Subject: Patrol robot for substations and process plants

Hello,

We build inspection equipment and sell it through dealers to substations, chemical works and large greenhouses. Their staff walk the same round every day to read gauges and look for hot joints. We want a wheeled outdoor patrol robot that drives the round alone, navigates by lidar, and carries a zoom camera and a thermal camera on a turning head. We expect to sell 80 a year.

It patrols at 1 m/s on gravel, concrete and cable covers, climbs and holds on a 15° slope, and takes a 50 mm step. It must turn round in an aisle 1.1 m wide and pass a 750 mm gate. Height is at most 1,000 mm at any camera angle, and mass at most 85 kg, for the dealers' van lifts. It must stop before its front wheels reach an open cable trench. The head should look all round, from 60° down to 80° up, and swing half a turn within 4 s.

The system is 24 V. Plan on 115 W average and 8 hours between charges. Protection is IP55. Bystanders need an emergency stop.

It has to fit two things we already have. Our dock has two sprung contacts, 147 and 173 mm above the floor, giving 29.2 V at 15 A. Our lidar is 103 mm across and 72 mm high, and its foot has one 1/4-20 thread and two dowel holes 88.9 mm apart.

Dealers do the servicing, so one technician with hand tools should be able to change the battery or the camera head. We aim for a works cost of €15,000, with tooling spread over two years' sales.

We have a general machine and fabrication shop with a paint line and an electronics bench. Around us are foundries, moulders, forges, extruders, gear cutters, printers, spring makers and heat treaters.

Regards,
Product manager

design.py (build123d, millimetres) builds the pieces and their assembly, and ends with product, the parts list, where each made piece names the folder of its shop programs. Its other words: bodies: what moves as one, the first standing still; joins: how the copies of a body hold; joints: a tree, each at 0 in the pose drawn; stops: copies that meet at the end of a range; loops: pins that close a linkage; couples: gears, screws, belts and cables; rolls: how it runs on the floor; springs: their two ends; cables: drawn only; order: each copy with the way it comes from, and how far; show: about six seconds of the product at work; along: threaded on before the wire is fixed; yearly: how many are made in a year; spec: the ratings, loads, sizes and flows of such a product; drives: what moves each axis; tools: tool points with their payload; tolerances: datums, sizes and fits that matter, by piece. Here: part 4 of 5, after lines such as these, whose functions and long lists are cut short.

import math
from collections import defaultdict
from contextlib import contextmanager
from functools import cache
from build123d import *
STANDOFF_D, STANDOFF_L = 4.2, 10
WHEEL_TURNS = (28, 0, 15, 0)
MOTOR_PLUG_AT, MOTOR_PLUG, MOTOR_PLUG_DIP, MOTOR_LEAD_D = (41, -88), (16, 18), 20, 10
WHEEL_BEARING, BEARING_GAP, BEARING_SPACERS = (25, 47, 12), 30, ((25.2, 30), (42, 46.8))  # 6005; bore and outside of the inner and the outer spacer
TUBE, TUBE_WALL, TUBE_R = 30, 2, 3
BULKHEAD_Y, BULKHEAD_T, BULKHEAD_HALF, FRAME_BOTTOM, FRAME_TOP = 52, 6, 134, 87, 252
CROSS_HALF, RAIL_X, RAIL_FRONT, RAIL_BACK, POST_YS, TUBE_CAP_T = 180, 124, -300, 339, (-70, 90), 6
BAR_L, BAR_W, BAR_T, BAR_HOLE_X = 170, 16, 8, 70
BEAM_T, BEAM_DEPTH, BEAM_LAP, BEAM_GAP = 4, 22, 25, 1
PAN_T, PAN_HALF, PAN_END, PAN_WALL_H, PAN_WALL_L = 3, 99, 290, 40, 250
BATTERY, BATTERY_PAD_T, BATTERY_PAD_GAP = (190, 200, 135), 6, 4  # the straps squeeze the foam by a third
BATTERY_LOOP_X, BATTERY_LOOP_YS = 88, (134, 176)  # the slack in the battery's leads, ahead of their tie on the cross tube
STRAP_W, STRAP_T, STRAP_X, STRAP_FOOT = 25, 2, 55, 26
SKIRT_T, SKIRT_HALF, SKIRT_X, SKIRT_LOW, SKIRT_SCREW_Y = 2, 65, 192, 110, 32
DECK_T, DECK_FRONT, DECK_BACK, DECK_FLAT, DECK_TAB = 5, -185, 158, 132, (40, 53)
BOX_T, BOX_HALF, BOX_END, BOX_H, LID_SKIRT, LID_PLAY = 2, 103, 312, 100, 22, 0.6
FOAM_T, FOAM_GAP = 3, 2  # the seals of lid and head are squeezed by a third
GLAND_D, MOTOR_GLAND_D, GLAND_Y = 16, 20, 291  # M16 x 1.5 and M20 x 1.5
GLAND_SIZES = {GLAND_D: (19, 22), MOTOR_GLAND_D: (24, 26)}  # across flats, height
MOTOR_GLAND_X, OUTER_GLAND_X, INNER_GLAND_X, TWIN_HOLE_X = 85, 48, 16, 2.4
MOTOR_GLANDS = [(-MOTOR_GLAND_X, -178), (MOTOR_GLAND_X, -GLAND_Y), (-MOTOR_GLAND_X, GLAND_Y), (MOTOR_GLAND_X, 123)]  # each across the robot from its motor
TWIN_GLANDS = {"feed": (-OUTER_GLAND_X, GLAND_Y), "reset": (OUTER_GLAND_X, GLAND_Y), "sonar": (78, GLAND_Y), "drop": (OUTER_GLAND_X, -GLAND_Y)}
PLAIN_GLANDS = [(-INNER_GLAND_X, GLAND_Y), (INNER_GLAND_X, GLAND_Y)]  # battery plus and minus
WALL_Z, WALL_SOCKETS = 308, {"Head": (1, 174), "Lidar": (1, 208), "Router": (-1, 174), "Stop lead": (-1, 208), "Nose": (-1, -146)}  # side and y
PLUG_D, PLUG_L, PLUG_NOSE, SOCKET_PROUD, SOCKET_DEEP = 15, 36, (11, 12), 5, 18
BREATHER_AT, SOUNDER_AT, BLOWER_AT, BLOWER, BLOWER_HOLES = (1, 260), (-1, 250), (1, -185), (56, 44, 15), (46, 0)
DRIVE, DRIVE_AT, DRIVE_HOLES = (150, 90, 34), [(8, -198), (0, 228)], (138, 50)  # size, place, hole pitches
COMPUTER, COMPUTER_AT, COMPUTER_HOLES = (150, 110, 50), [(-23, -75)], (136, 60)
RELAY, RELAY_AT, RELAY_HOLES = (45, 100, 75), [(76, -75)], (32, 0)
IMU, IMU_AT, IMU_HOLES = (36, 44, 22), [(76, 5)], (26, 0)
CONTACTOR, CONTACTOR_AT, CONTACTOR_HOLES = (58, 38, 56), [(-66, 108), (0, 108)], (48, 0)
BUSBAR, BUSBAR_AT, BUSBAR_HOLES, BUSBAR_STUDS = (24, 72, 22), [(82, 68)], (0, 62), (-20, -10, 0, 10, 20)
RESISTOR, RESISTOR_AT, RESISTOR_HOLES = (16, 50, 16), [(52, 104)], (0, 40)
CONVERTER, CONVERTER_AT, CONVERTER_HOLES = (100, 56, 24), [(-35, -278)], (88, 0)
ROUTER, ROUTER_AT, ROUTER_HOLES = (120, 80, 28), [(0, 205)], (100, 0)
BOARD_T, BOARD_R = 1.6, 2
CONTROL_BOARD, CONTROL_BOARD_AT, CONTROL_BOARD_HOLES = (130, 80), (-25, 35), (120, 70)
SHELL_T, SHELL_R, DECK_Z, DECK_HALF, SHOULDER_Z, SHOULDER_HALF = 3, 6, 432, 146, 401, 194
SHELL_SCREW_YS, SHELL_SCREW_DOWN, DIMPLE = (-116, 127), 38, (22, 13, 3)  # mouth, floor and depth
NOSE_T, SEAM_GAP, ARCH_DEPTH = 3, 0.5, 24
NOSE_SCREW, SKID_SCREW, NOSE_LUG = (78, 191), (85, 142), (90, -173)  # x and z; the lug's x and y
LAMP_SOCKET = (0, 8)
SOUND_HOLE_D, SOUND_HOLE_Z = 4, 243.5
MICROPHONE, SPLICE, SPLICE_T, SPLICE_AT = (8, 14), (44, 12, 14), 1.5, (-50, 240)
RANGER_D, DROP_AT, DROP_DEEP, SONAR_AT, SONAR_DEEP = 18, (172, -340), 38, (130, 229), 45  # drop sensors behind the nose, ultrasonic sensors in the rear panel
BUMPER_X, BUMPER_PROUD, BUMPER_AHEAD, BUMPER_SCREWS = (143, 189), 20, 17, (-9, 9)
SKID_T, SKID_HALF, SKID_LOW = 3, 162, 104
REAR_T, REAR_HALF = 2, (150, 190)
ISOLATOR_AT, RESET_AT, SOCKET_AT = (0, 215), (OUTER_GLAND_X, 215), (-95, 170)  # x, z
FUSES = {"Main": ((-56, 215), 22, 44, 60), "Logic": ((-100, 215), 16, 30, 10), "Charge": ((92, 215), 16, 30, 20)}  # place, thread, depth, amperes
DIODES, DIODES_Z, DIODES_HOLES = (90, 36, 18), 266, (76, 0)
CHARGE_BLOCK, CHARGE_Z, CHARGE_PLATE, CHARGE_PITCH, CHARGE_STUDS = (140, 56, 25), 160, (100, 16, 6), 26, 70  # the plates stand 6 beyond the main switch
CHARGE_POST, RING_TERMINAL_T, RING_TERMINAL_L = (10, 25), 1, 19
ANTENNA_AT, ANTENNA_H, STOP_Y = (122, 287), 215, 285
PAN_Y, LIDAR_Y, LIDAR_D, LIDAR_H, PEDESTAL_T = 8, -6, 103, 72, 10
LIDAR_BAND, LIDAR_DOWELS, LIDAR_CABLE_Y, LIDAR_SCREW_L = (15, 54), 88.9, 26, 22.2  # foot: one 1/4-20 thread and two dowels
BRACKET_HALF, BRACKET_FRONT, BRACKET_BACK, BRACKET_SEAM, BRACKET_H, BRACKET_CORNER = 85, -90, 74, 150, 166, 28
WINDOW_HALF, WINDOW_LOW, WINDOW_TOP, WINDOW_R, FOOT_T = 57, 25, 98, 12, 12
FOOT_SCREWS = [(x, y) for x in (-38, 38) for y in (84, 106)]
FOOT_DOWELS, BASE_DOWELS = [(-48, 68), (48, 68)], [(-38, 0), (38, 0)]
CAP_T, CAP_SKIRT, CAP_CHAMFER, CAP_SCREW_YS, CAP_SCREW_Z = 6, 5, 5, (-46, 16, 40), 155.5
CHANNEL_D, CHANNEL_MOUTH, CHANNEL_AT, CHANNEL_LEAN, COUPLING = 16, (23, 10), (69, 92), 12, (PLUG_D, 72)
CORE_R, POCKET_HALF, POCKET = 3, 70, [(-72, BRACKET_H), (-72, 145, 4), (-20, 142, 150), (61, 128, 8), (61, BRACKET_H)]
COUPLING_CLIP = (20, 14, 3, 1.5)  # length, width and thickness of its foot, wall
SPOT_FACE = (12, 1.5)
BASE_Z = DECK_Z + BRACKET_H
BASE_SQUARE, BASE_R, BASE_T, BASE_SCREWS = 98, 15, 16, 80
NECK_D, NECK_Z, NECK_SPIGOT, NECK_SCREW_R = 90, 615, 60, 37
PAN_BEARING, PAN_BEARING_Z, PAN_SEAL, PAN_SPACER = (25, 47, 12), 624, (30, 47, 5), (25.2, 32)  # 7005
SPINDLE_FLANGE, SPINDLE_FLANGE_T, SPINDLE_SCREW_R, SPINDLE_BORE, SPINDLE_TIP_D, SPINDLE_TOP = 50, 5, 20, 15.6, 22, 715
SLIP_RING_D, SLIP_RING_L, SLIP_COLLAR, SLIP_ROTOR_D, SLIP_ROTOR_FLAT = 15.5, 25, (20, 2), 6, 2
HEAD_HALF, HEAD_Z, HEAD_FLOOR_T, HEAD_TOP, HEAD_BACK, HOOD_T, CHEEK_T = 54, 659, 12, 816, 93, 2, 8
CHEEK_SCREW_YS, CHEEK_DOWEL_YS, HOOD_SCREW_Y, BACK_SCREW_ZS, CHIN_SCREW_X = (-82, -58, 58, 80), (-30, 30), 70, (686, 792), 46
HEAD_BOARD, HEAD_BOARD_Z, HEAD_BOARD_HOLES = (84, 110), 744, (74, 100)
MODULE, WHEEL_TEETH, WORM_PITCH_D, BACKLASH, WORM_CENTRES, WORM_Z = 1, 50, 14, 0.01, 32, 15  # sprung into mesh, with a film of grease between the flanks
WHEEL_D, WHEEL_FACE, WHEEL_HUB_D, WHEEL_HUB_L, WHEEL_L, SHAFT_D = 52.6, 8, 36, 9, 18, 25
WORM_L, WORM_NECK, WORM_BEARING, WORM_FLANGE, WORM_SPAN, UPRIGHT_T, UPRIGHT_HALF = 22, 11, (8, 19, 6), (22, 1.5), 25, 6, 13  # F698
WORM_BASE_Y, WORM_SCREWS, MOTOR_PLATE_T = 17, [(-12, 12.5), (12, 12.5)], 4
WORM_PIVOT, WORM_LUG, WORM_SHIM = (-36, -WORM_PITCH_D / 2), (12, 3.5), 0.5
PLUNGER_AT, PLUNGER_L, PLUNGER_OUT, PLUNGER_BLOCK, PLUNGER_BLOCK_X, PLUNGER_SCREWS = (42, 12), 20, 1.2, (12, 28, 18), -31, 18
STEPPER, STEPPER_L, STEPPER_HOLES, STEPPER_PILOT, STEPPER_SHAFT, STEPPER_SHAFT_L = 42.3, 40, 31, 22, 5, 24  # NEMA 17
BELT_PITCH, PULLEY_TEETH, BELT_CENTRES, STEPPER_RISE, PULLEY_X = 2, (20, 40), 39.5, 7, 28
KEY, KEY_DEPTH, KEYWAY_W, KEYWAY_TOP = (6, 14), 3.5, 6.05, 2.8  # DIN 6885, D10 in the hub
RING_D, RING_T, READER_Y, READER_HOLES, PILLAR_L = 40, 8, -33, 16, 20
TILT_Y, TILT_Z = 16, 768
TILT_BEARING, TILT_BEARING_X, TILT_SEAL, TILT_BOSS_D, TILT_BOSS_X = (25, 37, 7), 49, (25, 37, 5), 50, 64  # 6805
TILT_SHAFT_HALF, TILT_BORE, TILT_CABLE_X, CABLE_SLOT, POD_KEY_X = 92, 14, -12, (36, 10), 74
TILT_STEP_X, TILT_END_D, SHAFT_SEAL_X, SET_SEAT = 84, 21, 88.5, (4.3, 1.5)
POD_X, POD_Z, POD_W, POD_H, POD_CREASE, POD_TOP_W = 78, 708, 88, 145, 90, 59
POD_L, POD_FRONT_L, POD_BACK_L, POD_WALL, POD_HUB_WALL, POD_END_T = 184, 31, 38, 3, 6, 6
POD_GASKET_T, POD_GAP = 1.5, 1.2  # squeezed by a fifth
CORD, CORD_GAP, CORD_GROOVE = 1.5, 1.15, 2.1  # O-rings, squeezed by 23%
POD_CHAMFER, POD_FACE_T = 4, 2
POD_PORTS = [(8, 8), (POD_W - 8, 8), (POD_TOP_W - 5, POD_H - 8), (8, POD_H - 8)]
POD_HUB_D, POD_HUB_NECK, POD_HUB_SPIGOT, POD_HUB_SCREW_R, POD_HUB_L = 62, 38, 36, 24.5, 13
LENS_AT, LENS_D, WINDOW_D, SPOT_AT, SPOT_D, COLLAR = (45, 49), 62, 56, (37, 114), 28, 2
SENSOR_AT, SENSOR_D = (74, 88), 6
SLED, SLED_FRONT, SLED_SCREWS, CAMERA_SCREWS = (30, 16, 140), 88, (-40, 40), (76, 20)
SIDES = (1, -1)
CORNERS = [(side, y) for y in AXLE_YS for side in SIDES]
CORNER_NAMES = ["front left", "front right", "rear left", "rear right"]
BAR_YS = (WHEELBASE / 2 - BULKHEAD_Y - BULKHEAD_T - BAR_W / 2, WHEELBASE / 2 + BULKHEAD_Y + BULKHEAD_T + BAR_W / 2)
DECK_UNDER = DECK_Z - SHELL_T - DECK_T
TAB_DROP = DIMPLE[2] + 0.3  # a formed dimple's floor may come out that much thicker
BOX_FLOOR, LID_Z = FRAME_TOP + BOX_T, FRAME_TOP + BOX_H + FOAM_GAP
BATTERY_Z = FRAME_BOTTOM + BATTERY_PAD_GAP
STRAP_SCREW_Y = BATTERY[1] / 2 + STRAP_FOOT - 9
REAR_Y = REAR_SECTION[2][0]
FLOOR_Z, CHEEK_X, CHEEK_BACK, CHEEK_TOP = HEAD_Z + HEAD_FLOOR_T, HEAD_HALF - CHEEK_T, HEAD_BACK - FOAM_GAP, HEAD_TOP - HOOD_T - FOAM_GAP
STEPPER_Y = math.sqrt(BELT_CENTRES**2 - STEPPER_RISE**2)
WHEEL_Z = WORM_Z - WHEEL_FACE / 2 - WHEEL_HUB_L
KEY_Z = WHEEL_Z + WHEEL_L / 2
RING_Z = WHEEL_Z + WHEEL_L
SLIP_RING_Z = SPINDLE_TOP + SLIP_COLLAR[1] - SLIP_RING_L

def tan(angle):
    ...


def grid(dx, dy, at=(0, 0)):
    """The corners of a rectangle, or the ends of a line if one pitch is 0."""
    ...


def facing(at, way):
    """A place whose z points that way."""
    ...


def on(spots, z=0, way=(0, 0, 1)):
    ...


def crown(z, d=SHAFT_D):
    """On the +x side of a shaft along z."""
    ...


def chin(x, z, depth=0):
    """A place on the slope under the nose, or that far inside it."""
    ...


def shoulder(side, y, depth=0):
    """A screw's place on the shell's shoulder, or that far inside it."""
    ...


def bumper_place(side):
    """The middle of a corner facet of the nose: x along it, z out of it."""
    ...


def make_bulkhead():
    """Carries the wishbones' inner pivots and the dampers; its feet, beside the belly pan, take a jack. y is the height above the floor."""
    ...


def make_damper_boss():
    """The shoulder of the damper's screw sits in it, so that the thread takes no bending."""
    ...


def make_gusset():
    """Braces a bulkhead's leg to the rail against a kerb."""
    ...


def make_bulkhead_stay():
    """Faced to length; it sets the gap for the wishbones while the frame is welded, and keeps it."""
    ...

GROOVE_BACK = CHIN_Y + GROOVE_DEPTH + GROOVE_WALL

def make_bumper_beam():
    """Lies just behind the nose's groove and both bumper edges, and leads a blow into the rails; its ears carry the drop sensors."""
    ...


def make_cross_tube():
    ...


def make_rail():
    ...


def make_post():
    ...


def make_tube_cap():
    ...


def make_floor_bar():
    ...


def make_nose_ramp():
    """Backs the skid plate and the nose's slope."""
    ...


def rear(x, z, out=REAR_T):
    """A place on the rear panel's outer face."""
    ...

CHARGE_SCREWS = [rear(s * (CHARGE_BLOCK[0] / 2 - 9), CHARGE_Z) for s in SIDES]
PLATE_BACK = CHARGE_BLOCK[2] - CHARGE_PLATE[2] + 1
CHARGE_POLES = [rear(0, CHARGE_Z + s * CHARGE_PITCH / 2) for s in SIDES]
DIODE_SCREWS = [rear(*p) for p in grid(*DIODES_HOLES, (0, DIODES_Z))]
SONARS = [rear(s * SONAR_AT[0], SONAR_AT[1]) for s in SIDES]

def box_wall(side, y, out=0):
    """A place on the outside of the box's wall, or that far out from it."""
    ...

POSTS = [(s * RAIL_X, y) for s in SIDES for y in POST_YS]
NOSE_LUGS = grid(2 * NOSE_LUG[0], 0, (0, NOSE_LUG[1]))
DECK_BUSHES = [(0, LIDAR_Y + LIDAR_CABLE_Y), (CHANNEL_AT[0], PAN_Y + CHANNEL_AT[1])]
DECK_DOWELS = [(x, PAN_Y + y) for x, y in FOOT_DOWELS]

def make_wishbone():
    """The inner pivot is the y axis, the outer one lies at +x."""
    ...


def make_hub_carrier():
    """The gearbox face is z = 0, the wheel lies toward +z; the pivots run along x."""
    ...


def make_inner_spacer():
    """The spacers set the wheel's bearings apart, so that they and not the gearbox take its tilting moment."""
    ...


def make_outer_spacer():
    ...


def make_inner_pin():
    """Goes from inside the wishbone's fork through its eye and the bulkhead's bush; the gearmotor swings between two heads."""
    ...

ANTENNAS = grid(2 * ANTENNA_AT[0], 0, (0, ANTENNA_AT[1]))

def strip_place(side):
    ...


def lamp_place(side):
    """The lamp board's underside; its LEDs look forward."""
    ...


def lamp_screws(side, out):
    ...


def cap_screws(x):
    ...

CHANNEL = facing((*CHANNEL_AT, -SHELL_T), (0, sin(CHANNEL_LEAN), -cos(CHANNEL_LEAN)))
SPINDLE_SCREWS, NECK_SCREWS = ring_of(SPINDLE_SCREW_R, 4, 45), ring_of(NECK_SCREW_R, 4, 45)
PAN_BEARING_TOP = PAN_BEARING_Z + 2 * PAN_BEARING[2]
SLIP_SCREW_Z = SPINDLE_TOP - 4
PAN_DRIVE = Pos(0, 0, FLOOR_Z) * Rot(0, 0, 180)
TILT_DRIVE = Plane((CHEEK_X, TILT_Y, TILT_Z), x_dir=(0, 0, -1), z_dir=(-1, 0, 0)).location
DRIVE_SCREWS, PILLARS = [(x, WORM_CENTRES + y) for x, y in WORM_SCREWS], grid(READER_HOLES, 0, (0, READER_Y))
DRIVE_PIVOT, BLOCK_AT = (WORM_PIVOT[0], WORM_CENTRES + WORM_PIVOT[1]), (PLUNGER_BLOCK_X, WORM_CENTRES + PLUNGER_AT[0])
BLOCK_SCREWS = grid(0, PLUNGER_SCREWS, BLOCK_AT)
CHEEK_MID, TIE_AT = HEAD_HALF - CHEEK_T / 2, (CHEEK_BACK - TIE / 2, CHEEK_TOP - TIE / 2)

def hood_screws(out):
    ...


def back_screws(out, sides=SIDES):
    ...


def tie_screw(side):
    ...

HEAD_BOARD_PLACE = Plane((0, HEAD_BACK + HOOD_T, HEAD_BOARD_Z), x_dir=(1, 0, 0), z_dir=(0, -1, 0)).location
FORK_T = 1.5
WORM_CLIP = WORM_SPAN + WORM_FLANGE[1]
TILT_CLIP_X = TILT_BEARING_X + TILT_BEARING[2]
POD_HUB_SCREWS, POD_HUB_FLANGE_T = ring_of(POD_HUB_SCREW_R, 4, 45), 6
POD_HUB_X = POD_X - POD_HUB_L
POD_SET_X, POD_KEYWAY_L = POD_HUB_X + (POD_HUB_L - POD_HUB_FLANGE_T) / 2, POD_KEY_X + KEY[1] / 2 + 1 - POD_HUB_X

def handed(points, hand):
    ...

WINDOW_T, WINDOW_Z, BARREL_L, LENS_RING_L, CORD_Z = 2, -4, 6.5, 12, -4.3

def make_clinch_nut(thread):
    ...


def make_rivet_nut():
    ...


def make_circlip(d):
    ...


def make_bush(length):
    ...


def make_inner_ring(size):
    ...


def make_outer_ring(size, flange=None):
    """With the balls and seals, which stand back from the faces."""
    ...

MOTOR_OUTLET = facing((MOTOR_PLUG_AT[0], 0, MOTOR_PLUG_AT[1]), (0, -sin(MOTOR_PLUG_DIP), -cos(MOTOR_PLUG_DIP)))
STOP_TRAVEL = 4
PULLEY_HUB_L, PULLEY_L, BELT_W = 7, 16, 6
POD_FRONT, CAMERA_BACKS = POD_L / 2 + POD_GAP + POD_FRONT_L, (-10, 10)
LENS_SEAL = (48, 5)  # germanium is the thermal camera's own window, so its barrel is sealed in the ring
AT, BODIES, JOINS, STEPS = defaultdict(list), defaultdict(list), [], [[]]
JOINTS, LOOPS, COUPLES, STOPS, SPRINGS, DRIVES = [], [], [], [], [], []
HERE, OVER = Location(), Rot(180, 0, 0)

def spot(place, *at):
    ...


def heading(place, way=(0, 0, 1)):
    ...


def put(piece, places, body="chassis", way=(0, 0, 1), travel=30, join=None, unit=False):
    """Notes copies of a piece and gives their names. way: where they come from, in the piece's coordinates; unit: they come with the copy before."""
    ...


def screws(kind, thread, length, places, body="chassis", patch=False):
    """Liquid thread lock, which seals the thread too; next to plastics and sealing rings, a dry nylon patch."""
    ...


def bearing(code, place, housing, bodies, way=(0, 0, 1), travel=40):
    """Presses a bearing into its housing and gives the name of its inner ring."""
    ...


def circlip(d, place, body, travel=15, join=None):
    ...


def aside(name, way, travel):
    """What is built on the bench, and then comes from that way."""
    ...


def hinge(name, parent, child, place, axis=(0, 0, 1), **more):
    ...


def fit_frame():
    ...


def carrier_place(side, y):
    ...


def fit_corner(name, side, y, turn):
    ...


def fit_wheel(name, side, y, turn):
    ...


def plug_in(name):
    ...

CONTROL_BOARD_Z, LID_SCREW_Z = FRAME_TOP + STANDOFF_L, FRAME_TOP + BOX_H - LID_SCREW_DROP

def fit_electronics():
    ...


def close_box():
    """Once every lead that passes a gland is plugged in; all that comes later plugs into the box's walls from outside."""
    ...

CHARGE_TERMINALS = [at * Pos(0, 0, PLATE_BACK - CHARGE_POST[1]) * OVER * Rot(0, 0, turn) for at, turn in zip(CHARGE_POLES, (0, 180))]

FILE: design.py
def fit_underside():
    """The rear panel's foot lies above the belly pan, so that the battery drops out after eight screws; for that the robot is jacked, or rolled onto blocks, by 70."""
    pan_z = FRAME_BOTTOM - PAN_T
    with aside("rear", (0, 1, 0), 100):
        put("Rear panel", HERE)
        fuses = [(f"{name} fuse", d, at) for name, (at, d, *_) in FUSES.items()]
        for piece, d, at in (("Main switch", 22, ISOLATOR_AT), ("Reset button", 16, RESET_AT), ("Charging socket", 16, SOCKET_AT), *fuses):
            put(piece, rear(*at), travel=50)
            put(f"Panel nut M{d}", rear(*at, 0) * OVER, travel=50)
        put("Ultrasonic sensor", SONARS, travel=50)
        put("Panel nut M18", [at * Pos(0, 0, -REAR_T) * OVER for at in SONARS], travel=50)
        put("Charge diodes", rear(0, DIODES_Z, 0) * OVER)
        screws("Sealing", 4, 8, DIODE_SCREWS)
        with aside("charging contacts", (0, 1, 0), 20):
            put("Charge insulator", rear(0, CHARGE_Z))
            put("Charging plate", [at * Pos(0, 0, PLATE_BACK) for at in CHARGE_POLES])
            screws("Button", 4, 25, [at * Pos(s * CHARGE_STUDS / 2, 0) * OVER for at in CHARGE_POLES for s in SIDES], patch=True)
        screws("Button", 5, 12, [at * Pos(0, 0, -REAR_T) * OVER for at in CHARGE_SCREWS], patch=True)
        put("Contact post", [at * Pos(0, 0, -CHARGE_POST[1]) for at in CHARGE_TERMINALS])
        put("Ring terminal", CHARGE_TERMINALS, travel=10)
        screws("Button", 4, 30, [at * Pos(0, 0, RING_TERMINAL_T) for at in CHARGE_TERMINALS], patch=True)
    screws("Button", 5, 8, [rear(s * RAIL_X, FRAME_TOP + TUBE / 2) for s in SIDES])
    with aside("battery tray", (0, 0, -1), 150):
        pan = put("Belly pan", Pos(0, 0, pan_z))
        put("Battery pad", Pos(0, 0, FRAME_BOTTOM), travel=45, join=("glue", pan))
        put("Battery", Pos(0, 0, BATTERY_Z), travel=45)
        for s in SIDES:
            feet = grid(0, 2 * STRAP_SCREW_Y, (s * STRAP_X, 0))
            with aside(f"strap {1 + (s < 0)}", (0, 0, 1), 145):
                strap = put("Battery strap", Pos(s * STRAP_X, 0, FRAME_BOTTOM))
                put("Clinch nut M5", on(feet, FRAME_BOTTOM + STRAP_T), travel=5, join=("press", strap))
            screws("Button", 5, 8, on(feet, pan_z, (0, 0, -1)))
    screws("Button", 5, 12, on([p for y in BAR_YS for p in grid(2 * BAR_HOLE_X, 2 * y)], pan_z, (0, 0, -1)))
    put("Side skirt", [HERE, Rot(0, 0, 180)], way=(1, 0, 0), travel=100)
    screws("Button", 5, 16, on(grid(2 * RAIL_X, 2 * SKIRT_SCREW_Y), FRAME_TOP - 1 - SKIRT_T, (0, 0, -1)))


SPLICE_PLACE = Plane((SPLICE_AT[0], GROOVE_BACK, SPLICE_AT[1]), x_dir=(1, 0, 0), z_dir=(0, 1, 0)).location


def fit_body():
    """The nose is wired and tested on the bench; lamps, bumpers and microphone share one plug."""
    deck_top = DECK_Z - SHELL_T
    with aside("deck", (0, 0, 1), 40):
        deck = put("Deck plate", HERE)
        put("Clinch nut M6", on([(x, PAN_Y + y) for x, y in FOOT_SCREWS], DECK_UNDER, (0, 0, -1)), travel=5, join=("press", deck))
        put("Clinch nut M5", [shoulder(s, y, TAB_DROP + SHELL_T + DECK_T) * OVER for s in SIDES for y in SHELL_SCREW_YS], travel=5, join=("press", deck))
        put("Dowel 4x20", on(grid(LIDAR_DOWELS, 0, (0, LIDAR_Y)), DECK_UNDER), join=("press", deck))
        put("Dowel 4x12", on(DECK_DOWELS, DECK_UNDER), join=("press", deck))
        put("Cable bush", on(DECK_BUSHES, DECK_UNDER, (0, 0, -1)), travel=10, join=("snap", deck))
        put("Lidar pedestal", Pos(0, LIDAR_Y, deck_top))
        for part in ("foot", "window", "top"):
            put(f"Lidar {part}", Pos(0, LIDAR_Y, deck_top + PEDESTAL_T), unit=part != "foot")
        put("Lidar screw, thread lock", Pos(0, LIDAR_Y, DECK_UNDER) * OVER)
    screws("Sunk", 5, 12, on(POSTS, deck_top))
    plug_in("Lidar")
    plug_in("Router")
    with aside("nose", (0, -1, 0), 200):
        nose = put("Nose", HERE)
        put("Microphone", facing((0, GROOVE_BACK, SOUND_HOLE_Z), (0, 1, 0)), join=("glue", nose))  # by its rim
        put("Nose loom splice", SPLICE_PLACE, join=("glue", nose))
        for s, hand in zip(SIDES, ("Left", "Right")):
            with aside(f"{hand.lower()} lug", (0, 0, -1), 30):
                lug = put("Nose lug", Pos(s * NOSE_LUG[0], 0))
                put("Insert M4", Pos(s * NOSE_LUG[0], NOSE_LUG[1], DECK_UNDER), travel=12, join=("press", lug))
            with aside(f"{hand.lower()} lamp", (0, 1, 0), 50):
                JOINS.extend([copy, nose, "glue"] for copy in (lug, put(f"{hand} lamp lens", HERE)))
                put("Lamp board", lamp_place(s), way=(0, 0, -1))
                put("Tapping screw", lamp_screws(s, BOARD_T), travel=12)
            put(f"{hand} lamp cover", HERE, way=(0, 1, 0), travel=70, join=("glue", nose))
            put("Bumper edge", bumper_place(s))
            screws("Button", 4, 8, [bumper_place(s) * Pos(x, 0, -NOSE_T) * OVER for x in BUMPER_SCREWS], patch=True)
    plug_in("Nose")
    screws("Sunk", 4, 12, on(NOSE_LUGS, deck_top), patch=True)
    screws("Button", 5, 8, [chin(s * NOSE_SCREW[0], NOSE_SCREW[1]) for s in SIDES], patch=True)
    put("Skid plate", chin(0, SKID_LOW, NOSE_T), travel=60)
    screws("Button", 5, 8, [chin(s * SKID_SCREW[0], SKID_SCREW[1], NOSE_T - SKID_T) for s in SIDES], patch=True)
    with aside("front shell", (0, 0, 1), 250):
        front = put("Front shell", HERE)
        put("Seam strip", [strip_place(s) for s in SIDES], join=("glue", front))
    screws("Button", 5, 12, [shoulder(s, SHELL_SCREW_YS[0], DIMPLE[2]) for s in SIDES], patch=True)


def fit_shell():
    """Goes on last. Its three leads have 200 of slack, and are plugged in before it is pushed home."""
    deck_top, stop = DECK_Z - SHELL_T, Pos(0, STOP_Y, DECK_Z)
    plug_in("Stop lead")
    with aside("shell", (0, 1, 0), 440):
        put("Shell", HERE)
        button = [put("Stop button body", stop, travel=40), put("Stop button head", stop, "stop button", unit=True)]
        put("Panel nut M16", stop * Pos(0, 0, -SHELL_T) * OVER, travel=35)
        put("Antenna", on(ANTENNAS, DECK_Z))
        put("Panel nut M10", on(ANTENNAS, deck_top, (0, 0, -1)), travel=12)
    screws("Button", 5, 12, [shoulder(s, SHELL_SCREW_YS[1], DIMPLE[2]) for s in SIDES], patch=True)
    JOINTS.append({"name": "stop", "type": "slide", "on": "chassis", "moves": "stop button", "at": spot(stop, 0, 0, 9), "axis": [0, 0, -1], "range": [0, STOP_TRAVEL], "holds_by": button})


def fit_worm_wheel(drive, body, travel):
    """On the tilt shaft, a 2 mm feeler under the hub sets the throat level with the worm before the set screw is tightened."""
    put("Hub key", drive * crown(KEY_Z) * Pos(0, 0, -KEY_DEPTH), body, travel=15)
    wheel = put("Worm wheel", drive * Pos(0, 0, WHEEL_Z), body, travel=travel)
    screws("Set", 4, 5, drive * facing((0, SHAFT_D / 2 + 5, WHEEL_Z + WHEEL_HUB_L / 2), (0, 1, 0)), body)
    put("Encoder ring", drive * Pos(0, 0, RING_Z), body, travel=travel, join=("glue", wheel))
    return wheel


def stepper_place(drive):
    return drive * Plane((WORM_SPAN - MOTOR_PLATE_T, WORM_CENTRES + STEPPER_Y, WORM_Z + STEPPER_RISE), x_dir=(0, 1, 0), z_dir=(1, 0, 0)).location


def fit_worm_drive(joint, drive, base, wheel, ratio, speed):
    """Stepper, 2:1 belt and 50:1 worm; the worm locks itself. The plunger's 25 N press it into mesh with 34 N, which leaves no play up to 2.3 N m and follows the wear."""
    worm_body, rotor = f"{joint} worm", f"{joint} rotor"
    foot, motor = drive * Pos(0, WORM_CENTRES), stepper_place(drive)
    axis = foot * Plane((0, 0, WORM_Z), x_dir=(0, 1, 0), z_dir=(1, 0, 0)).location
    with aside(f"{joint} drive", heading(drive, (0, 1, 0)), 90):
        bracket = put("Worm bracket", foot, "head")
        worm = put("Worm", axis, worm_body, travel=60)
        for end, shim in ((axis, 0), (axis * OVER, WORM_SHIM)):
            JOINS.append([bearing("F698", end * Pos(0, 0, WORM_CLIP - WORM_BEARING[2]), bracket, ("head", worm_body), travel=30), worm, "press"])
            if shim:
                put("Shim ring", end * Pos(0, 0, WORM_CLIP), worm_body, travel=20)
            circlip(WORM_BEARING[0], end * Pos(0, 0, WORM_CLIP + shim), worm_body, travel=20)
        stepper = [put("Stepper", motor, "head", (0, 0, -1), 30), put("Stepper shaft", motor, rotor, unit=True)]
        screws("Cap", 3, 8, [motor * Pos(*p, MOTOR_PLATE_T) for p in grid(STEPPER_HOLES, STEPPER_HOLES)], "head")
        pulleys = []
        for piece, place, body, flat in (("Small pulley", motor * Pos(0, 0, PULLEY_X - WORM_SPAN + MOTOR_PLATE_T), rotor, STEPPER_SHAFT / 2 - 0.5), ("Large pulley", axis * Pos(0, 0, PULLEY_X), worm_body, WORM_BEARING[0] / 2 - 0.5)):
            pulleys.append(put(piece, place, body, travel=20))
            screws("Set", 3, 5, place * crown(PULLEY_HUB_L / 2, 2 * (flat + 5)), body)
        belt = put("Timing belt", foot * Plane((PULLEY_X + (PULLEY_HUB_L + PULLEY_L) / 2, 0, WORM_Z), x_dir=(0, STEPPER_Y, STEPPER_RISE), z_dir=(1, 0, 0)).location, "head")
        STEPS[-1][-1] = {"put": [belt], "in_place": "wound"}  # slipped over the pulleys with the stepper slid in, then tightened in the slots
    put("Dowel 4x12", drive * Pos(*DRIVE_PIVOT, -CHEEK_T), "head", travel=15, join=("press", base))
    put("Guide screw, thread lock", [drive * Pos(*p) for p in DRIVE_SCREWS], "head")
    with aside(f"{joint} plunger", heading(drive, (-1, 0, 0)), 30):
        put("Plunger block", drive * Pos(*BLOCK_AT), "head")
        put("Spring plunger, thread lock", drive * facing((WORM_SPAN - MOTOR_PLATE_T - STEPPER_L, BLOCK_AT[1], PLUNGER_AT[1]), (-1, 0, 0)), "head", travel=20)
    screws("Cap", 3, 25, [drive * Pos(*p, PLUNGER_BLOCK[2]) for p in BLOCK_SCREWS], "head")
    put("Pillar", [drive * Pos(*p) for p in PILLARS], "head", travel=10)
    put("Encoder reader", drive * Pos(0, 0, PILLAR_L), "head", (0, -1, 0))
    hinge(worm_body, "head", worm_body, axis)
    hinge(rotor, "head", rotor, motor)
    COUPLES.append({"follows": worm_body, "drive": joint, "ratio": ratio, "between": [worm, wheel]})
    COUPLES.append({"follows": rotor, "drive": worm_body, "between": pulleys, "belt": belt})
    DRIVES.append({"joint": joint, "by": stepper, "rated": 4, "peak": 8, "speed": speed})


HEAD = Pos(0, PAN_Y, 0)
TILT_AXIS = HEAD * Pos(0, TILT_Y, TILT_Z)
POD_END = POD_L / 2 + POD_GAP


def outward(side, x):
    """On the tilt axis; the keys look down."""
    return TILT_AXIS * Plane((side * x, 0, 0), x_dir=(0, 0, -1), z_dir=(side, 0, 0)).location


def pod_place(side):
    """A pod's lower inner edge, half way along; z looks forward, y up."""
    return HEAD * Plane((side * POD_X, TILT_Y, POD_Z), x_dir=(1, 0, 0), z_dir=(0, -1, 0)).location


def tube_place(side):
    return pod_place(side) * Rot(0, 0 if side > 0 else 180, 0)


def fit_pan():
    """The bearings are a matched pair, back to back: the nut, tightened to 20 N m, closes them to their preload, so that they have no play and bear 33 apart.
    The slip ring goes in as a tested loom with both plugs on, the round one first, down through the spindle."""
    drive, still = HEAD * PAN_DRIVE, HEAD * Rot(0, 0, 180)
    base = put("Pan base", HEAD * Pos(0, 0, BASE_Z))
    put("Dowel 3x16", HEAD * Pos(SPINDLE_SCREW_R, 0, BASE_Z), join=("press", base))
    put("Dowel 4x12", [HEAD * Pos(*p, BASE_Z - 5) for p in BASE_DOWELS], way=(0, 0, -1), join=("press", base))
    spindle = put("Pan spindle", still, way=(0, 0, -1), travel=120)
    screws("Cap", 4, 12, [HEAD * at for at in on(SPINDLE_SCREWS, BASE_Z, (0, 0, -1))])
    with aside("neck", (0, 0, 1), 105):
        neck = put("Pan neck", HEAD, "head")
        rings = [bearing(7005, HEAD * Pos(0, 0, PAN_BEARING_Z + k * PAN_BEARING[2]), neck, ("head", "chassis"), (0, 0, -1)) for k in (1, 0)]
        circlip(PAN_BEARING[1], HEAD * Pos(0, 0, PAN_BEARING_Z) * OVER, "head")
        put("Pan seal", HEAD * Pos(0, 0, NECK_Z), "head", (0, 0, -1), 10, ("press", neck))
    JOINS.extend([ring, spindle, "press"] for ring in rings)
    put("Pan spacer", HEAD * Pos(0, 0, PAN_BEARING_TOP), travel=70)
    floor = put("Head floor", HEAD, "head", travel=60)
    screws("Sunk", 5, 20, [HEAD * Pos(*p, FLOOR_Z) for p in NECK_SCREWS], "head")
    put("Dowel 3x16", [HEAD * Pos(s * CHEEK_MID, y, FLOOR_Z - 9) for s in SIDES for y in CHEEK_DOWEL_YS], "head", travel=15, join=("press", floor))
    wheel = fit_worm_wheel(drive, "chassis", 45)
    put("Pan nut, thread lock", HEAD * Pos(0, 0, FLOOR_Z + RING_Z + RING_T), travel=20)
    put("Slip ring", HEAD * Pos(0, 0, SLIP_RING_Z))
    put("Slip ring rotor", HEAD * Pos(0, 0, SLIP_RING_Z), "head", unit=True)
    screws("Set", 3, 4, still * crown(SLIP_SCREW_Z, SLIP_RING_D + 8))
    fit_worm_drive("pan", drive, floor, wheel, -WHEEL_TEETH, 60)
    put("Long pillar", [drive * Pos(*p, PILLAR_L + RING_T) for p in PILLARS], "head", travel=18)
    put("Slip ring fork", drive * Pos(0, 0, 2 * PILLAR_L + RING_T), "head", (0, -1, 0), 15)
    screws("Button", 3, 8, [drive * Pos(*p, 2 * PILLAR_L + RING_T + FORK_T) for p in PILLARS], "head")
    hinge("pan", "chassis", "head", HEAD * Pos(0, 0, PAN_BEARING_Z))


def fit_tilt():
    # Neck, floor, cheeks and tie meet on flange sealant, which isn't drawn
    drive, rings = HEAD * TILT_DRIVE, []
    with aside("tilt unit", (0, 0, 1), 60):
        wall = put("Left cheek", HEAD, "head")
        rings.append(bearing(6805, outward(1, TILT_BEARING_X), wall, ("head", "pods"), travel=20))
        shaft = put("Tilt shaft", outward(-1, 0), "pods", travel=50)
        fit_worm_drive("tilt", drive, wall, fit_worm_wheel(drive, "pods", 135), WHEEL_TEETH, 30)
        screws("Cap", 3, 14, [drive * Pos(*p, PILLAR_L + RING_T) for p in PILLARS], "head")
        put("Head tie", HEAD * Pos(0, *TIE_AT), "head")
        screws("Sunk", 3, 16, HEAD * tie_screw(1), "head")
        with aside("right wall", (-1, 0, 0), 45):
            wall = put("Right cheek", HEAD, "head")
            rings.append(bearing(6805, outward(-1, TILT_BEARING_X), wall, ("head", "pods"), travel=20))
        JOINS.extend([ring, shaft, "press"] for ring in rings)
        screws("Sunk", 3, 16, HEAD * tie_screw(-1), "head")
        for s, wall in zip(SIDES, ("Left cheek-1", "Right cheek-1")):
            circlip(SHAFT_D, outward(s, TILT_CLIP_X), "pods", travel=35)
            put("Tilt seal", outward(s, TILT_BOSS_X) * OVER, "head", (0, 0, -1), 30, ("press", wall))
            put("Hub key", outward(s, 0) * crown(POD_KEY_X) * Pos(0, 0, -KEY_DEPTH), "pods", travel=15)
            put("Shaft end seal", outward(s, SHAFT_SEAL_X), "pods", travel=10)
    screws("Sunk", 3, 20, [HEAD * at for at in on([(s * (CHEEK_MID - 0.5), y) for s in SIDES for y in CHEEK_SCREW_YS], HEAD_Z, (0, 0, -1))], "head")
    hinge("tilt", "head", "pods", TILT_AXIS, (-1, 0, 0), range=[-90, 90])


def close_head():
    """The camera leads are drawn through the tilt shaft and plugged in while the pods' backs and the hood are off. Hood and back lie on foam seals, and are screwed down on spacers."""
    for side, hand in zip(SIDES, ("Left", "Right")):
        tail = pod_place(side) * Rot(0, 180, 0)
        put("Pod gasket", tube_place(side) * Pos(0, 0, -side * (POD_L + POD_GAP) / 2), "pods", (0, 0, -side), 40)
        put(f"{hand} pod back", tail * Pos(0, 0, POD_END), "pods")
        screws("Cap", 3, 40, [tail * Pos(*p, POD_END + POD_BACK_L - 5) for p in handed(POD_PORTS, -side)], "pods")
    with aside("head back", (0, 1, 0), 80):
        back, corners = put("Head back", HEAD, "head"), grid(*HEAD_BOARD_HOLES)
        put("Standoff", [HEAD * HEAD_BOARD_PLACE * Pos(*p) for p in corners], "head", (0, 0, -1), 12, ("press", back))
        put("Back gasket", HEAD, "head", (0, -1, 0), 15, ("glue", back))
        put("Seal spacer", [HEAD * at for at in back_screws(0)], "head", (0, 0, -1), 5)
        put("Head board", HEAD * HEAD_BOARD_PLACE * Pos(0, 0, STANDOFF_L), "head")
        screws("Button", 3, 8, [HEAD * HEAD_BOARD_PLACE * Pos(*p, STANDOFF_L + BOARD_T) for p in corners], "head")
    screws("Button", 3, 10, [HEAD * at for at in back_screws(FOAM_GAP + HOOD_T)], "head")
    with aside("hood", (0, -1, 0), 220):
        hood = put("Head hood", HEAD, "head")
        put("Hood seal", HEAD, "head", (0, 2, -1), 30, ("glue", hood))
        put("Seal spacer", [HEAD * at for at in hood_screws(0)], "head", (0, 0, -1), 5)
    screws("Button", 3, 10, [HEAD * at for at in hood_screws(FOAM_GAP + HOOD_T)], "head")


def fit_pod(side, hand, camera, spot_piece):
    pod, hub = pod_place(side), outward(side, POD_HUB_X)
    tube, front = tube_place(side), pod * Pos(0, 0, POD_FRONT)
    lens, spot_at, ports = Pos(side * LENS_AT[0], LENS_AT[1]), Pos(side * SPOT_AT[0], SPOT_AT[1]), handed(POD_PORTS, side)
    under = lambda y, zs: [pod * facing((side * LENS_AT[0], y, z), (0, -1, 0)) for z in zs]
    with aside(f"{hand.lower()} pod", (side, 0, 0), 32):
        wall = put("Pod tube", tube, "pods")
        put("Dowel 4x12", hub * Pos(POD_HUB_SCREW_R, 0, POD_HUB_L - POD_HUB_FLANGE_T), "pods", (0, 0, -1), 10, ("press", wall))
        put("Hub seal", hub * Pos(0, 0, POD_HUB_L + CORD_GAP / 2), "pods", (0, 0, -1), 5)
        put("Pod hub", hub, "pods", (0, 0, -1), 20)
        screws("Cap", 4, 12, [hub * at for at in on(POD_HUB_SCREWS, POD_HUB_L - POD_HUB_FLANGE_T, (0, 0, -1))], "pods")
        with aside(f"{hand.lower()} camera", (0, -1, 0), 150):
            put("Camera sled", pod * Pos(side * LENS_AT[0], POD_WALL), "pods")
            put(camera, pod * lens, "pods", (0, 1, 0))
            screws("Cap", 3, 16, under(POD_WALL + 4, CAMERA_SCREWS), "pods")
        screws("Sealing", 4, 12, under(0, SLED_SCREWS), "pods")
        put("Pod gasket", tube * Pos(0, 0, side * (POD_L + POD_GAP) / 2), "pods", (0, 0, side), 40)
        cap = put(f"{hand} pod front", pod * Pos(0, 0, POD_END), "pods", travel=40)
        if side < 0:
            put("Lens seal", front * lens * Pos(0, 0, WINDOW_Z + WINDOW_T - LENS_SEAL[1] / 2 - 1.5), "pods", travel=15)
        else:
            put("Light sensor", front * Pos(*SENSOR_AT), "pods", travel=15, join=("glue", cap))
        with aside(f"{hand.lower()} lens ring", (0, -1, 0), 15):
            ring = put("Bright lens ring" if side > 0 else "Black lens ring", front * lens, "pods")
            put("Lens ring seal", front * lens * Pos(0, 0, CORD_Z), "pods", (0, 0, -1), 5)
            if side > 0:
                put("Glass window", front * lens * Pos(0, 0, WINDOW_Z), "pods", (0, 0, -1), 10, ("glue", ring))
        with aside(f"{hand.lower()} spot", (0, -1, 0), 30):
            put(spot_piece, front * spot_at, "pods")
            put("Spot seal", front * spot_at * Pos(0, 0, CORD_Z), "pods", (0, 0, -1), 25)
        put("Left pod face" if side > 0 else "Pod face", tube * Pos(0, 0, side * (POD_FRONT + POD_FACE_T / 2)), "pods", (0, 0, side), 10)
        screws("Cap", 3, 40, [front * Pos(*p, POD_FACE_T) for p in ports], "pods")
    screws("Set", 4, 8, hub * facing((0, SHAFT_D / 2 - SET_SEAT[1] + 8, POD_SET_X - POD_HUB_X), (0, 1, 0)), "pods")


# The head's lead where it leaves the bracket's leg; its coupling lies across the pocket
LEAD_OUT = Vector(*spot(Pos(0, PAN_Y, DECK_Z) * CHANNEL, 0, 0, -151))
COUPLING_AT = Plane((COUPLING[1] / 2 - 4, PAN_Y + POCKET[-1][0] - COUPLING_CLIP[2] - PLUG_D / 2, LEAD_OUT.Z), x_dir=(0, 0, 1), z_dir=(-1, 0, 0)).location


def fit_head():
    """The head lifts off after six screws and one plug. Its lead, with both plugs on, is drawn down through the bracket's leg and the deck to the box's wall."""
    bracket = Pos(0, PAN_Y, DECK_Z)
    casting = put("Head bracket", bracket, travel=90)
    screws("Cap", 6, 25, [bracket * Pos(*p, FOOT_T - SPOT_FACE[1]) for p in FOOT_SCREWS])
    plug_in("Head")
    with aside("coupling", (0, 0, 1), 30):
        coupling = put("Head lead coupling", COUPLING_AT)  # plug and socket as one
        JOINS.append([put("Coupling clip", COUPLING_AT * Pos(0, 0, COUPLING[1] / 4), join=("clamp", coupling), travel=70), casting, "glue"])
    with aside("head", (0, 0, 1), 25):
        fit_pan()
        fit_tilt()
        put("Bracket cap", bracket, way=(0, 0, -1))
        screws("Cap", 6, 14, [HEAD * at for at in on(grid(BASE_SCREWS, BASE_SCREWS), BASE_Z - CAP_T, (0, 0, -1))])
        fit_pod(1, "Left", "Zoom camera", "Spot lamp")
        fit_pod(-1, "Right", "Thermal camera", "Blanking plug")
        close_head()
    screws("Cap", 3, 8, [bracket * at for at in cap_screws(BRACKET_HALF - 3)])


WHEELS = [(name, *corner, turn) for name, corner, turn in zip(CORNER_NAMES, CORNERS, WHEEL_TURNS)]
fit_frame()
for corner in WHEELS:
    fit_corner(*corner)
fit_electronics()
fit_underside()
close_box()
fit_body()
for corner in WHEELS:
    fit_wheel(*corner)
fit_head()
fit_shell()

# ---------------------------------------------------------------- Cables

BEND = 3.2  # times a cable's diameter
RUN_Z = 332
# The middle of each socket on a board
CONTROL_SOCKETS = {"supply": (44, 30), "head": (19, 30), "safety": (-3, 30), "contactor": (-18, 30), "chargers": (-30, 30), "rear drive": (-45, 30), "lidar": (-56, 17), "router": (-56, 6), "blower": (-56, -5),
                   "left lamp": (46, -30), "right lamp": (30, -30), "computer": (6, -30), "inertial": (-16, -30), "front drive": (-38, -30), "sounder": (19.5, -30),
                   "left sonar": (7, 9), "right sonar": (7, 0), "left drop": (56, -8), "right drop": (43, -8)}
HEAD_SOCKETS = {"slip ring": (0, -8), "pan motor": (-28, -13), "tilt motor": (-26, 41), "pan encoder": (0, -47), "tilt encoder": (22, 24), "zoom": (-22, 14), "thermal": (-2, 34)}


def run(body, d, *corners):
    """Points and headings along straight runs with rounded corners."""
    corners = [Vector(*p) for p in corners]
    ways = [(b - a).normalized() for a, b in zip(corners, corners[1:])]
    points = [(corners[0], ways[0])]
    for p, u, v in zip(corners[1:], ways, ways[1:]):
        reach = BEND * d * tan(u.get_angle(v) / 2)
        points += [(p - u * reach, u), (p + v * reach, v)]
    points.append((corners[-1], ways[-1]))
    return [[body, [round(v, 2) for v in p], [round(v, 4) for v in way]] for p, way in points]


def cable(d, finish, *corners, body="chassis", before=()):
    return {"d": d, "finish": f"{finish} rubber", "through": [*before, *run(body, d, *corners)]}


def over(start, end, z=RUN_Z):
    """Up or down from one plug to a common height, across, and onto another."""
    return [start, (*start[:2], z), (*end[:2], z), end]


def plug(size, at, count, k, side, floor=BOX_FLOOR):
    return (at[0] + (k - (count - 1) / 2) * size[0] / count, at[1] + side * (size[1] / 2 - 9), floor + size[2] + 8)


def control(name, x=0):
    return (CONTROL_BOARD_AT[0] + CONTROL_SOCKETS[name][0] + x, CONTROL_BOARD_AT[1] + CONTROL_SOCKETS[name][1], CONTROL_BOARD_Z + BOARD_T)


def head_socket(name, out=0):
    return spot(HEAD * HEAD_BOARD_PLACE, *HEAD_SOCKETS[name], STANDOFF_L + BOARD_T + out)


def driver(end, k, side):
    return plug(DRIVE, DRIVE_AT[end], 4, k, side)


def contactor(k, x, y=0):
    """A main terminal, or, off the middle, the plug of the coil or of the mirror contact."""
    return (CONTACTOR_AT[k][0] + x, CONTACTOR_AT[k][1] + y, BOX_FLOOR + CONTACTOR[2] - 8 * bool(y))


def twin_hole(name, hole, z):
    x, y = TWIN_GLANDS[name]
    return (x + hole * math.copysign(TWIN_HOLE_X, x), y, z)

def power_cables():
    stud = lambda k: (BUSBAR_AT[0][0], BUSBAR_AT[0][1] + BUSBAR_STUDS[k], BOX_FLOOR + BUSBAR[2])
    resistor = lambda y: (RESISTOR_AT[0][0], RESISTOR_AT[0][1] + y, BOX_FLOOR + RESISTOR[2])
    converter = lambda k, side, x=0: plug(CONVERTER, (CONVERTER_AT[0][0] + x, CONVERTER_AT[0][1]), 2, k, side)
    fuse = lambda name, x=0, y=0, z=0: Vector(FUSES[name][0][0] + x, REAR_Y + REAR_T - FUSES[name][2] + y, FUSES[name][0][1] + z)
    diodes = lambda x, y, z: Vector(x, REAR_Y - y, DIODES_Z + z)
    pack_y, pack_z, switch_y, socket_y = BATTERY[1] / 2 + 14, BATTERY_Z + BATTERY[2] - 21, REAR_Y + REAR_T - 34, REAR_Y + REAR_T - 20
    (plus, minus), end, under = PLAIN_GLANDS, DIODES[0] / 2, -DIODES[1] / 2
    # Each battery lead starts with a loop, so that the plug is joined and pulled with the belly pan on the floor.
    near, far = BATTERY_LOOP_YS
    loop = lambda s, x: [(s * out, y, pack_z + 4) for out, y in ((x, pack_y), (x, near), (BATTERY_LOOP_X, near), (BATTERY_LOOP_X, far), (x, far))]
    cables = [
        cable(6, "red", *loop(-1, 7), (-7, switch_y - 30, pack_z + 10), (-3, switch_y, ISOLATOR_AT[1] + 3)),
        cable(6, "red", (2, switch_y, 210), (2, 280, 206), fuse("Main", 0, -23, -7), fuse("Main", 0, 0, -5)),
        cable(6, "red", fuse("Main", 8, 9, -6), *over((*plus, 209), contactor(0, -9))),
        cable(6, "black", *loop(1, 8), (8, 225, pack_z + 4), (minus[0], 255, pack_z), *over((*minus, pack_z), stud(4), 340)),
        cable(6, "red", *over(contactor(0, 9), contactor(1, -9))),
        cable(3, "red", *over(contactor(1, -9), resistor(-10), 322)),
        cable(3, "red", *over(contactor(1, 9), resistor(10), 322)),
        cable(5, "red", *over(contactor(1, 9), driver(1, 1, -1))),
        cable(5, "red", *over(contactor(1, 9), driver(0, 1, 1), 342)),
        cable(5, "black", *over(stud(3), driver(1, 2, -1), 324)),
        cable(5, "black", *over(stud(1), (30, 0, 346), 346)[:-1], (*driver(0, 2, 1)[:2], 346), driver(0, 2, 1)),
        cable(5, "red", fuse("Main", -10, 18), fuse("Logic", 7, 4)),
        cable(4, "red", fuse("Logic"), fuse("Logic", 0, -14), *over(twin_hole("feed", 1, 195), converter(0, -1, -3), 330)),
        cable(4, "black", *over(stud(0), converter(1, -1), 344)),
        cable(4, "red", *over(converter(0, -1, 3), control("supply", -5), 318)),
        cable(4, "red", *over(converter(0, 1), control("supply"), 322)),
        cable(4, "black", *over(converter(1, 1), control("supply", 5), 326)),
        cable(4, "red", diodes(end, 9, 0), fuse("Charge", 0, 9, 50), fuse("Charge", 0, 9, 7)),
        cable(4, "red", fuse("Charge"), fuse("Charge", 0, -14), fuse("Charge", 0, -14, -37), (0, switch_y + 7, 178), (0, switch_y + 7, ISOLATOR_AT[1] - 10)),
        cable(4, "black", diodes(-end, 9, 0), diodes(-78, 9, 0), (-78, 325, 186), *over(twin_hole("feed", -1, 186), stud(2), 346)),
        cable(4, "grey", diodes(end, 13, -10), diodes(70, 15, -10), (70, 320, 190), *over(twin_hole("reset", -1, 190), control("chargers"), 338)),
    ]
    for s, terminal, colour in zip(SIDES, CHARGE_TERMINALS, ("red", "black")):
        barrel_end, corner = (spot(terminal, RING_TERMINAL_L + out, 0, 3.2) for out in (0, 14))
        x, z = SOCKET_AT[0], SOCKET_AT[1] + 3 * s
        cables.append(cable(4, colour, barrel_end, corner, (*corner[:2], DIODES_Z + under)))
        cables.append(cable(4, colour, (x, socket_y, z), (x, socket_y - 18, z), (-24 * s, 325, z), diodes(-24 * s, 13, under)))
    return cables


def plugged_cables():
    """From the sockets in the box's walls: outside to head, lidar, router and stop button, inside to where each core belongs."""
    computer = lambda k: plug(COMPUTER, COMPUTER_AT[0], 5, k, 1)
    router = lambda k, side: plug(ROUTER, ROUTER_AT[0], 3, k, side, LID_Z + BOX_T)
    wall = lambda name, out, z=WALL_Z: (*spot(box_wall(*WALL_SOCKETS[name], out), 0, 0, 0)[:2], z)
    outside = lambda name, z: [wall(name, SOCKET_PROUD + PLUG_L), wall(name, SOCKET_PROUD + PLUG_L + 24), wall(name, SOCKET_PROUD + PLUG_L + 24, z)]
    inside = lambda name, end, z=336: [wall(name, -SOCKET_DEEP), wall(name, -SOCKET_DEEP - 22), (*end[:2], z), end]
    coupling = lambda z, y=0: spot(COUPLING_AT, 0, y, z)
    cables = [
        cable(7, "black", *outside("Head", 376), spot(Pos(0, PAN_Y, DECK_Z) * CHANNEL, 0, 0, 36), LEAD_OUT, coupling(-8), coupling(COUPLING[1] / 2)),
        cable(6, "black", coupling(COUPLING[1] / 2), coupling(COUPLING[1] + 22), (coupling(COUPLING[1] + 22)[0], PAN_Y, LEAD_OUT.Z + 2), (0, PAN_Y, LEAD_OUT.Z + 2), (0, PAN_Y, SLIP_RING_Z)),
        cable(5, "black", *inside("Head", control("head"))),
        cable(4, "blue", *inside("Head", computer(4))),
        cable(4, "blue", *inside("Head", computer(3))),
        cable(6, "black", *outside("Lidar", 394), (wall("Lidar", SOCKET_PROUD + PLUG_L + 24)[0], DECK_BUSHES[0][1], 394), (*DECK_BUSHES[0], 398), (*DECK_BUSHES[0], DECK_Z - SHELL_T + PEDESTAL_T)),
        cable(3, "grey", *inside("Lidar", control("lidar"), 344)),
        cable(4, "blue", *inside("Lidar", computer(2))),
        cable(6, "blue", *outside("Router", 412), (*router(0, -1)[:2], 412), router(0, -1)),
        cable(3, "grey", *inside("Router", control("router"))),
        cable(4, "blue", *inside("Router", computer(0))),
        cable(5, "yellow", *outside("Stop lead", 345), (-168, 130, 380), (-128, 130, 380), (-128, STOP_Y + 50, 380), (0, STOP_Y + 50, 380), (0, STOP_Y, 380), (0, STOP_Y, DECK_Z - 30)),
        cable(3, "yellow", *inside("Stop lead", plug(RELAY, RELAY_AT[0], 3, 0, 1), 349)),
        cable(4, "grey", *over(control("computer"), computer(1))),
    ]
    for s in SIDES:
        (x, y), port = (s * ANTENNA_AT[0], ANTENNA_AT[1]), router(1 + s, 1)
        cables.append(cable(3, "black", (x, y, DECK_Z - 12), (x, y, 398), (x, 185, 398), (s * 80, 185, 398), (s * 80, port[1], 405), (*port[:2], 405), port))
    return cables


def chassis_cables():
    relay = lambda k, side, x=0: plug(RELAY, (RELAY_AT[0][0] + x, RELAY_AT[0][1]), 3, k, side)
    cables = [
        cable(4, "violet", *over(control("front drive"), driver(0, 0, 1))),
        cable(4, "violet", *over(control("rear drive"), driver(1, 0, 1), 326)),
        cable(3, "white", *over(control("inertial"), plug(IMU, IMU_AT[0], 1, 0, -1), 300)),
        cable(3, "yellow", *over(control("safety"), relay(1, 1, -3), 348)),
        cable(3, "yellow", *over(relay(1, 1, 3), contactor(0, 0, -13), 348)),
        cable(3, "yellow", *over(control("contactor"), contactor(1, 0, -13), 318)),
        cable(3, "yellow", *over(relay(2, 1, -3), contactor(1, 0, 13), 348)),
        cable(3, "yellow", *over(contactor(1, -3, 13), contactor(0, 0, 13), 318)),
        cable(4, "yellow", (RESET_AT[0], REAR_Y + REAR_T - 28, RESET_AT[1]), *over(twin_hole("reset", 1, RESET_AT[1]), relay(2, 1, 3), 350)),
        cable(2.5, "grey", *over(control("blower"), spot(box_wall(*BLOWER_AT), 0, BLOWER[1] / 2, -BOX_T - BLOWER[2] / 2), 344)),
        cable(3, "grey", spot(box_wall(*SOUNDER_AT), 0, 0, -SOCKET_DEEP), spot(box_wall(*SOUNDER_AT), 0, 0, -SOCKET_DEEP - 22), (-45, 150, 322), (*control("sounder")[:2], 322), control("sounder")),
    ]
    for s, hand in zip(SIDES, ("left", "right")):
        drop, down = (s * DROP_AT[0], DROP_AT[1], FRAME_TOP - BEAM_T + DROP_DEEP), (twin_hole("drop", s, 0)[0], -BOX_END - 20, 212)
        cables.append(cable(4, "white", *over(drop, down, 302), *over(twin_hole("drop", s, down[2]), control(f"{hand} drop"), 346)))
        sonar, down = (s * (SONAR_AT[0] - RANGER_D / 2 + 1), REAR_Y - 35, SONAR_AT[1] + 3), twin_hole("sonar", s, 200)
        cables.append(cable(4, "white", sonar, (down[0], *sonar[1:]), (down[0], sonar[1] + 13, down[2]), *over(down, control(f"{hand} sonar"), 334)))
    # A motor's lead runs beside the other motor, one ahead of the axle and one behind it, and rises to a gland 190 away. 245 of it are free,
    # and keep a radius of 75 or more from bump to droop.
    for k, (name, (side, y), gland) in enumerate(zip(CORNER_NAMES, CORNERS, MOTOR_GLANDS)):
        outlet, foot = carrier_place(side, y) * MOTOR_OUTLET, FRAME_TOP - GLAND_SIZES[MOTOR_GLAND_D][1]
        lead = [[f"{name} hub", spot(outlet, 0, 0, MOTOR_PLUG[1]), heading(outlet)]]
        cables.append(cable(MOTOR_LEAD_D, "orange", *over((*gland, foot), driver(k // 2, 1.5 + side / 2, math.copysign(1, y)), 330), before=lead))
    return cables


def nose_cables():
    """Lamps, bumpers and microphone meet in the splice; one lead goes on to the plug, and parts again behind its socket."""
    splice, crimps = lambda x, out: spot(SPLICE_PLACE, x, 0, SPLICE[2] + out), spot(SPLICE_PLACE, 0, 0, SPLICE_T)
    wall = lambda out: spot(box_wall(*WALL_SOCKETS["Nose"]), 0, 0, out)
    inside = lambda end, z: [wall(-SOCKET_DEEP), wall(-SOCKET_DEEP - 22), (*wall(-SOCKET_DEEP - 50)[:2], z), (*end[:2], z), end]
    microphone = lambda out: (0, GROOVE_BACK + MICROPHONE[1] + out, SOUND_HOLE_Z)
    cables = [
        cable(7, "black", crimps, splice(-16, 25), (-100, -322, 270), (-150, -322, 270), (-150, -240, WALL_Z), wall(SOCKET_PROUD + PLUG_L + 30), wall(SOCKET_PROUD + PLUG_L)),
        cable(3, "black", microphone(0), microphone(14), splice(17, 14), crimps),
        cable(3, "black", *inside(plug(COMPUTER, COMPUTER_AT[0], 5, 3, -1), 328)),
    ]
    for s, hand in zip(SIDES, ("left", "right")):
        lamp, edge, rise = spot(lamp_place(s), *LAMP_SOCKET, 0), bumper_place(s), splice(2 + 3 * s, 22)
        cables.append(cable(4, "grey", crimps, rise, (*rise[:2], 280), (lamp[0], rise[1], 280), (lamp[0], -302, 300), (lamp[0], -302, lamp[2]), lamp))
        cables.append(cable(4, "yellow", crimps, splice(2 + 9 * s, 16), (s * 100, -335, 232), spot(edge, 0, 0, -35), spot(edge, 0, 0, 0)))
        cables.append(cable(4, "grey", *inside(control(f"{hand} lamp"), 324)))
        cables.append(cable(3, "yellow", *inside(plug(RELAY, RELAY_AT[0], 3, 1 + s, -1), 349)))
    return cables


def head_cables():
    pan, tilt = (stepper_place(HEAD * drive) for drive in (PAN_DRIVE, TILT_DRIVE))
    motor = lambda place, out: spot(place, 0, STEPPER / 2 + 5 + out, 5 - STEPPER_L)
    to_board = lambda name, out=25: [head_socket(name, out), head_socket(name)]
    y, z = PAN_Y + TILT_Y, TILT_Z
    cables = [
        cable(3.5, "black", (0, PAN_Y, SLIP_RING_Z + SLIP_RING_L + 7), head_socket("slip ring", HEAD_BACK + HOOD_T - STANDOFF_L - BOARD_T), head_socket("slip ring"), body="head"),
        cable(3, "grey", motor(pan, 0), motor(pan, 12), *to_board("pan motor", 150), body="head"),
        cable(3, "grey", motor(tilt, 0), motor(tilt, 24), *to_board("tilt motor", 105), body="head"),
        cable(2.5, "violet", spot(HEAD * PAN_DRIVE, 0, READER_Y - 5, PILLAR_L + RING_T / 2), *to_board("pan encoder", 15), body="head"),
        cable(2.5, "violet", spot(HEAD * TILT_DRIVE, 0, READER_Y - 5, PILLAR_L + RING_T / 2), head_socket("tilt encoder"), body="head"),
        cable(2, "grey", spot(pod_place(1), SPOT_AT[0], LENS_AT[1] + 30, 40), spot(pod_place(1), *SPOT_AT, 40), spot(pod_place(1), *SPOT_AT, POD_FRONT - 24), body="pods"),
        cable(2, "grey", spot(pod_place(1), 55, LENS_AT[1] + 30, 70), spot(pod_place(1), *SENSOR_AT, 70), spot(pod_place(1), *SENSOR_AT, POD_FRONT - 12), body="pods"),
    ]
    for s, name, back in zip(SIDES, ("zoom", "thermal"), CAMERA_BACKS):
        inner, middle, high = s * (TILT_SHAFT_HALF + 4), s * (POD_X + LENS_AT[0]), z + 2 * s
        x, start, level = head_socket(name, 16)
        lead = run("head", 3, head_socket(name), (x, start, level), (x, start, z - 36), (x, y + 24, z - 36), (x, y + 24, z - 24))  # a loop for a quarter turn each way
        cables.append(cable(3, "blue", (TILT_CABLE_X - 10 * s, y + 16, high), (TILT_CABLE_X + 6 * s, y, high), (inner, y, high), (inner, y + 50, high), (middle, y + 50, high), (middle, y - back, high), body="pods", before=lead))
    return cables


if __name__ == "__main__":
    assembly = Compound(children=[
        *[at * make_rail() for at in AT["Rail"]],  # Rail
        *[at * make_bulkhead() for at in AT["Bulkhead"]],  # Bulkhead
        *[at * make_damper_boss() for at in AT["Damper boss"]],  # Damper boss
        *[at * make_cross_tube() for at in AT["Cross tube"]],  # Cross tube
        *[at * make_bulkhead_stay() for at in AT["Bulkhead stay"]],  # Bulkhead stay
        *[at * make_bumper_beam() for at in AT["Bumper beam"]],  # Bumper beam
        *[at * make_floor_bar() for at in AT["Floor bar"]],  # Floor bar
        *[at * make_nose_ramp() for at in AT["Nose ramp"]],  # Nose ramp
        *[at * make_clinch_nut(5) for at in AT["Clinch nut M5"]],  # Clinch nut M5
        *[at * make_gusset() for at in AT["Gusset"]],  # Gusset
        *[at * make_post() for at in AT["Post"]],  # Post
        *[at * make_tube_cap() for at in AT["Tube cap"]],  # Tube cap
        *[at * make_rivet_nut() for at in AT["Rivet nut"]],  # Rivet nut
        *[at * make_bush(7) for at in AT["Short bush"]],  # Short bush
        *[at * make_wishbone() for at in AT["Wishbone"]],  # Wishbone
        *[at * make_inner_pin() for at in AT["Inner pin"]],  # Inner pin
        *[at * make_circlip(10) for at in AT["Circlip 10"]],  # Circlip 10
        *[at * make_hub_carrier() for at in AT["Hub carrier"]],  # Hub carrier
        *[at * make_bush(15) for at in AT["Long bush"]],  # Long bush
        *[at * make_outer_ring(WHEEL_BEARING) for at in AT["Bearing 6005 outer ring"]],  # Bearing 6005 outer ring
        *[at * make_inner_ring(WHEEL_BEARING) for at in AT["Bearing 6005 inner ring"]],  # Bearing 6005 inner ring
        *[at * make_outer_spacer() for at in AT["Outer spacer"]],  # Outer spacer
        *[at * make_inner_spacer() for at in AT["Inner spacer"]],  # Inner spacer
        *[at * make_circlip(47) for at in AT["Circlip 47"]],  # Circlip 47
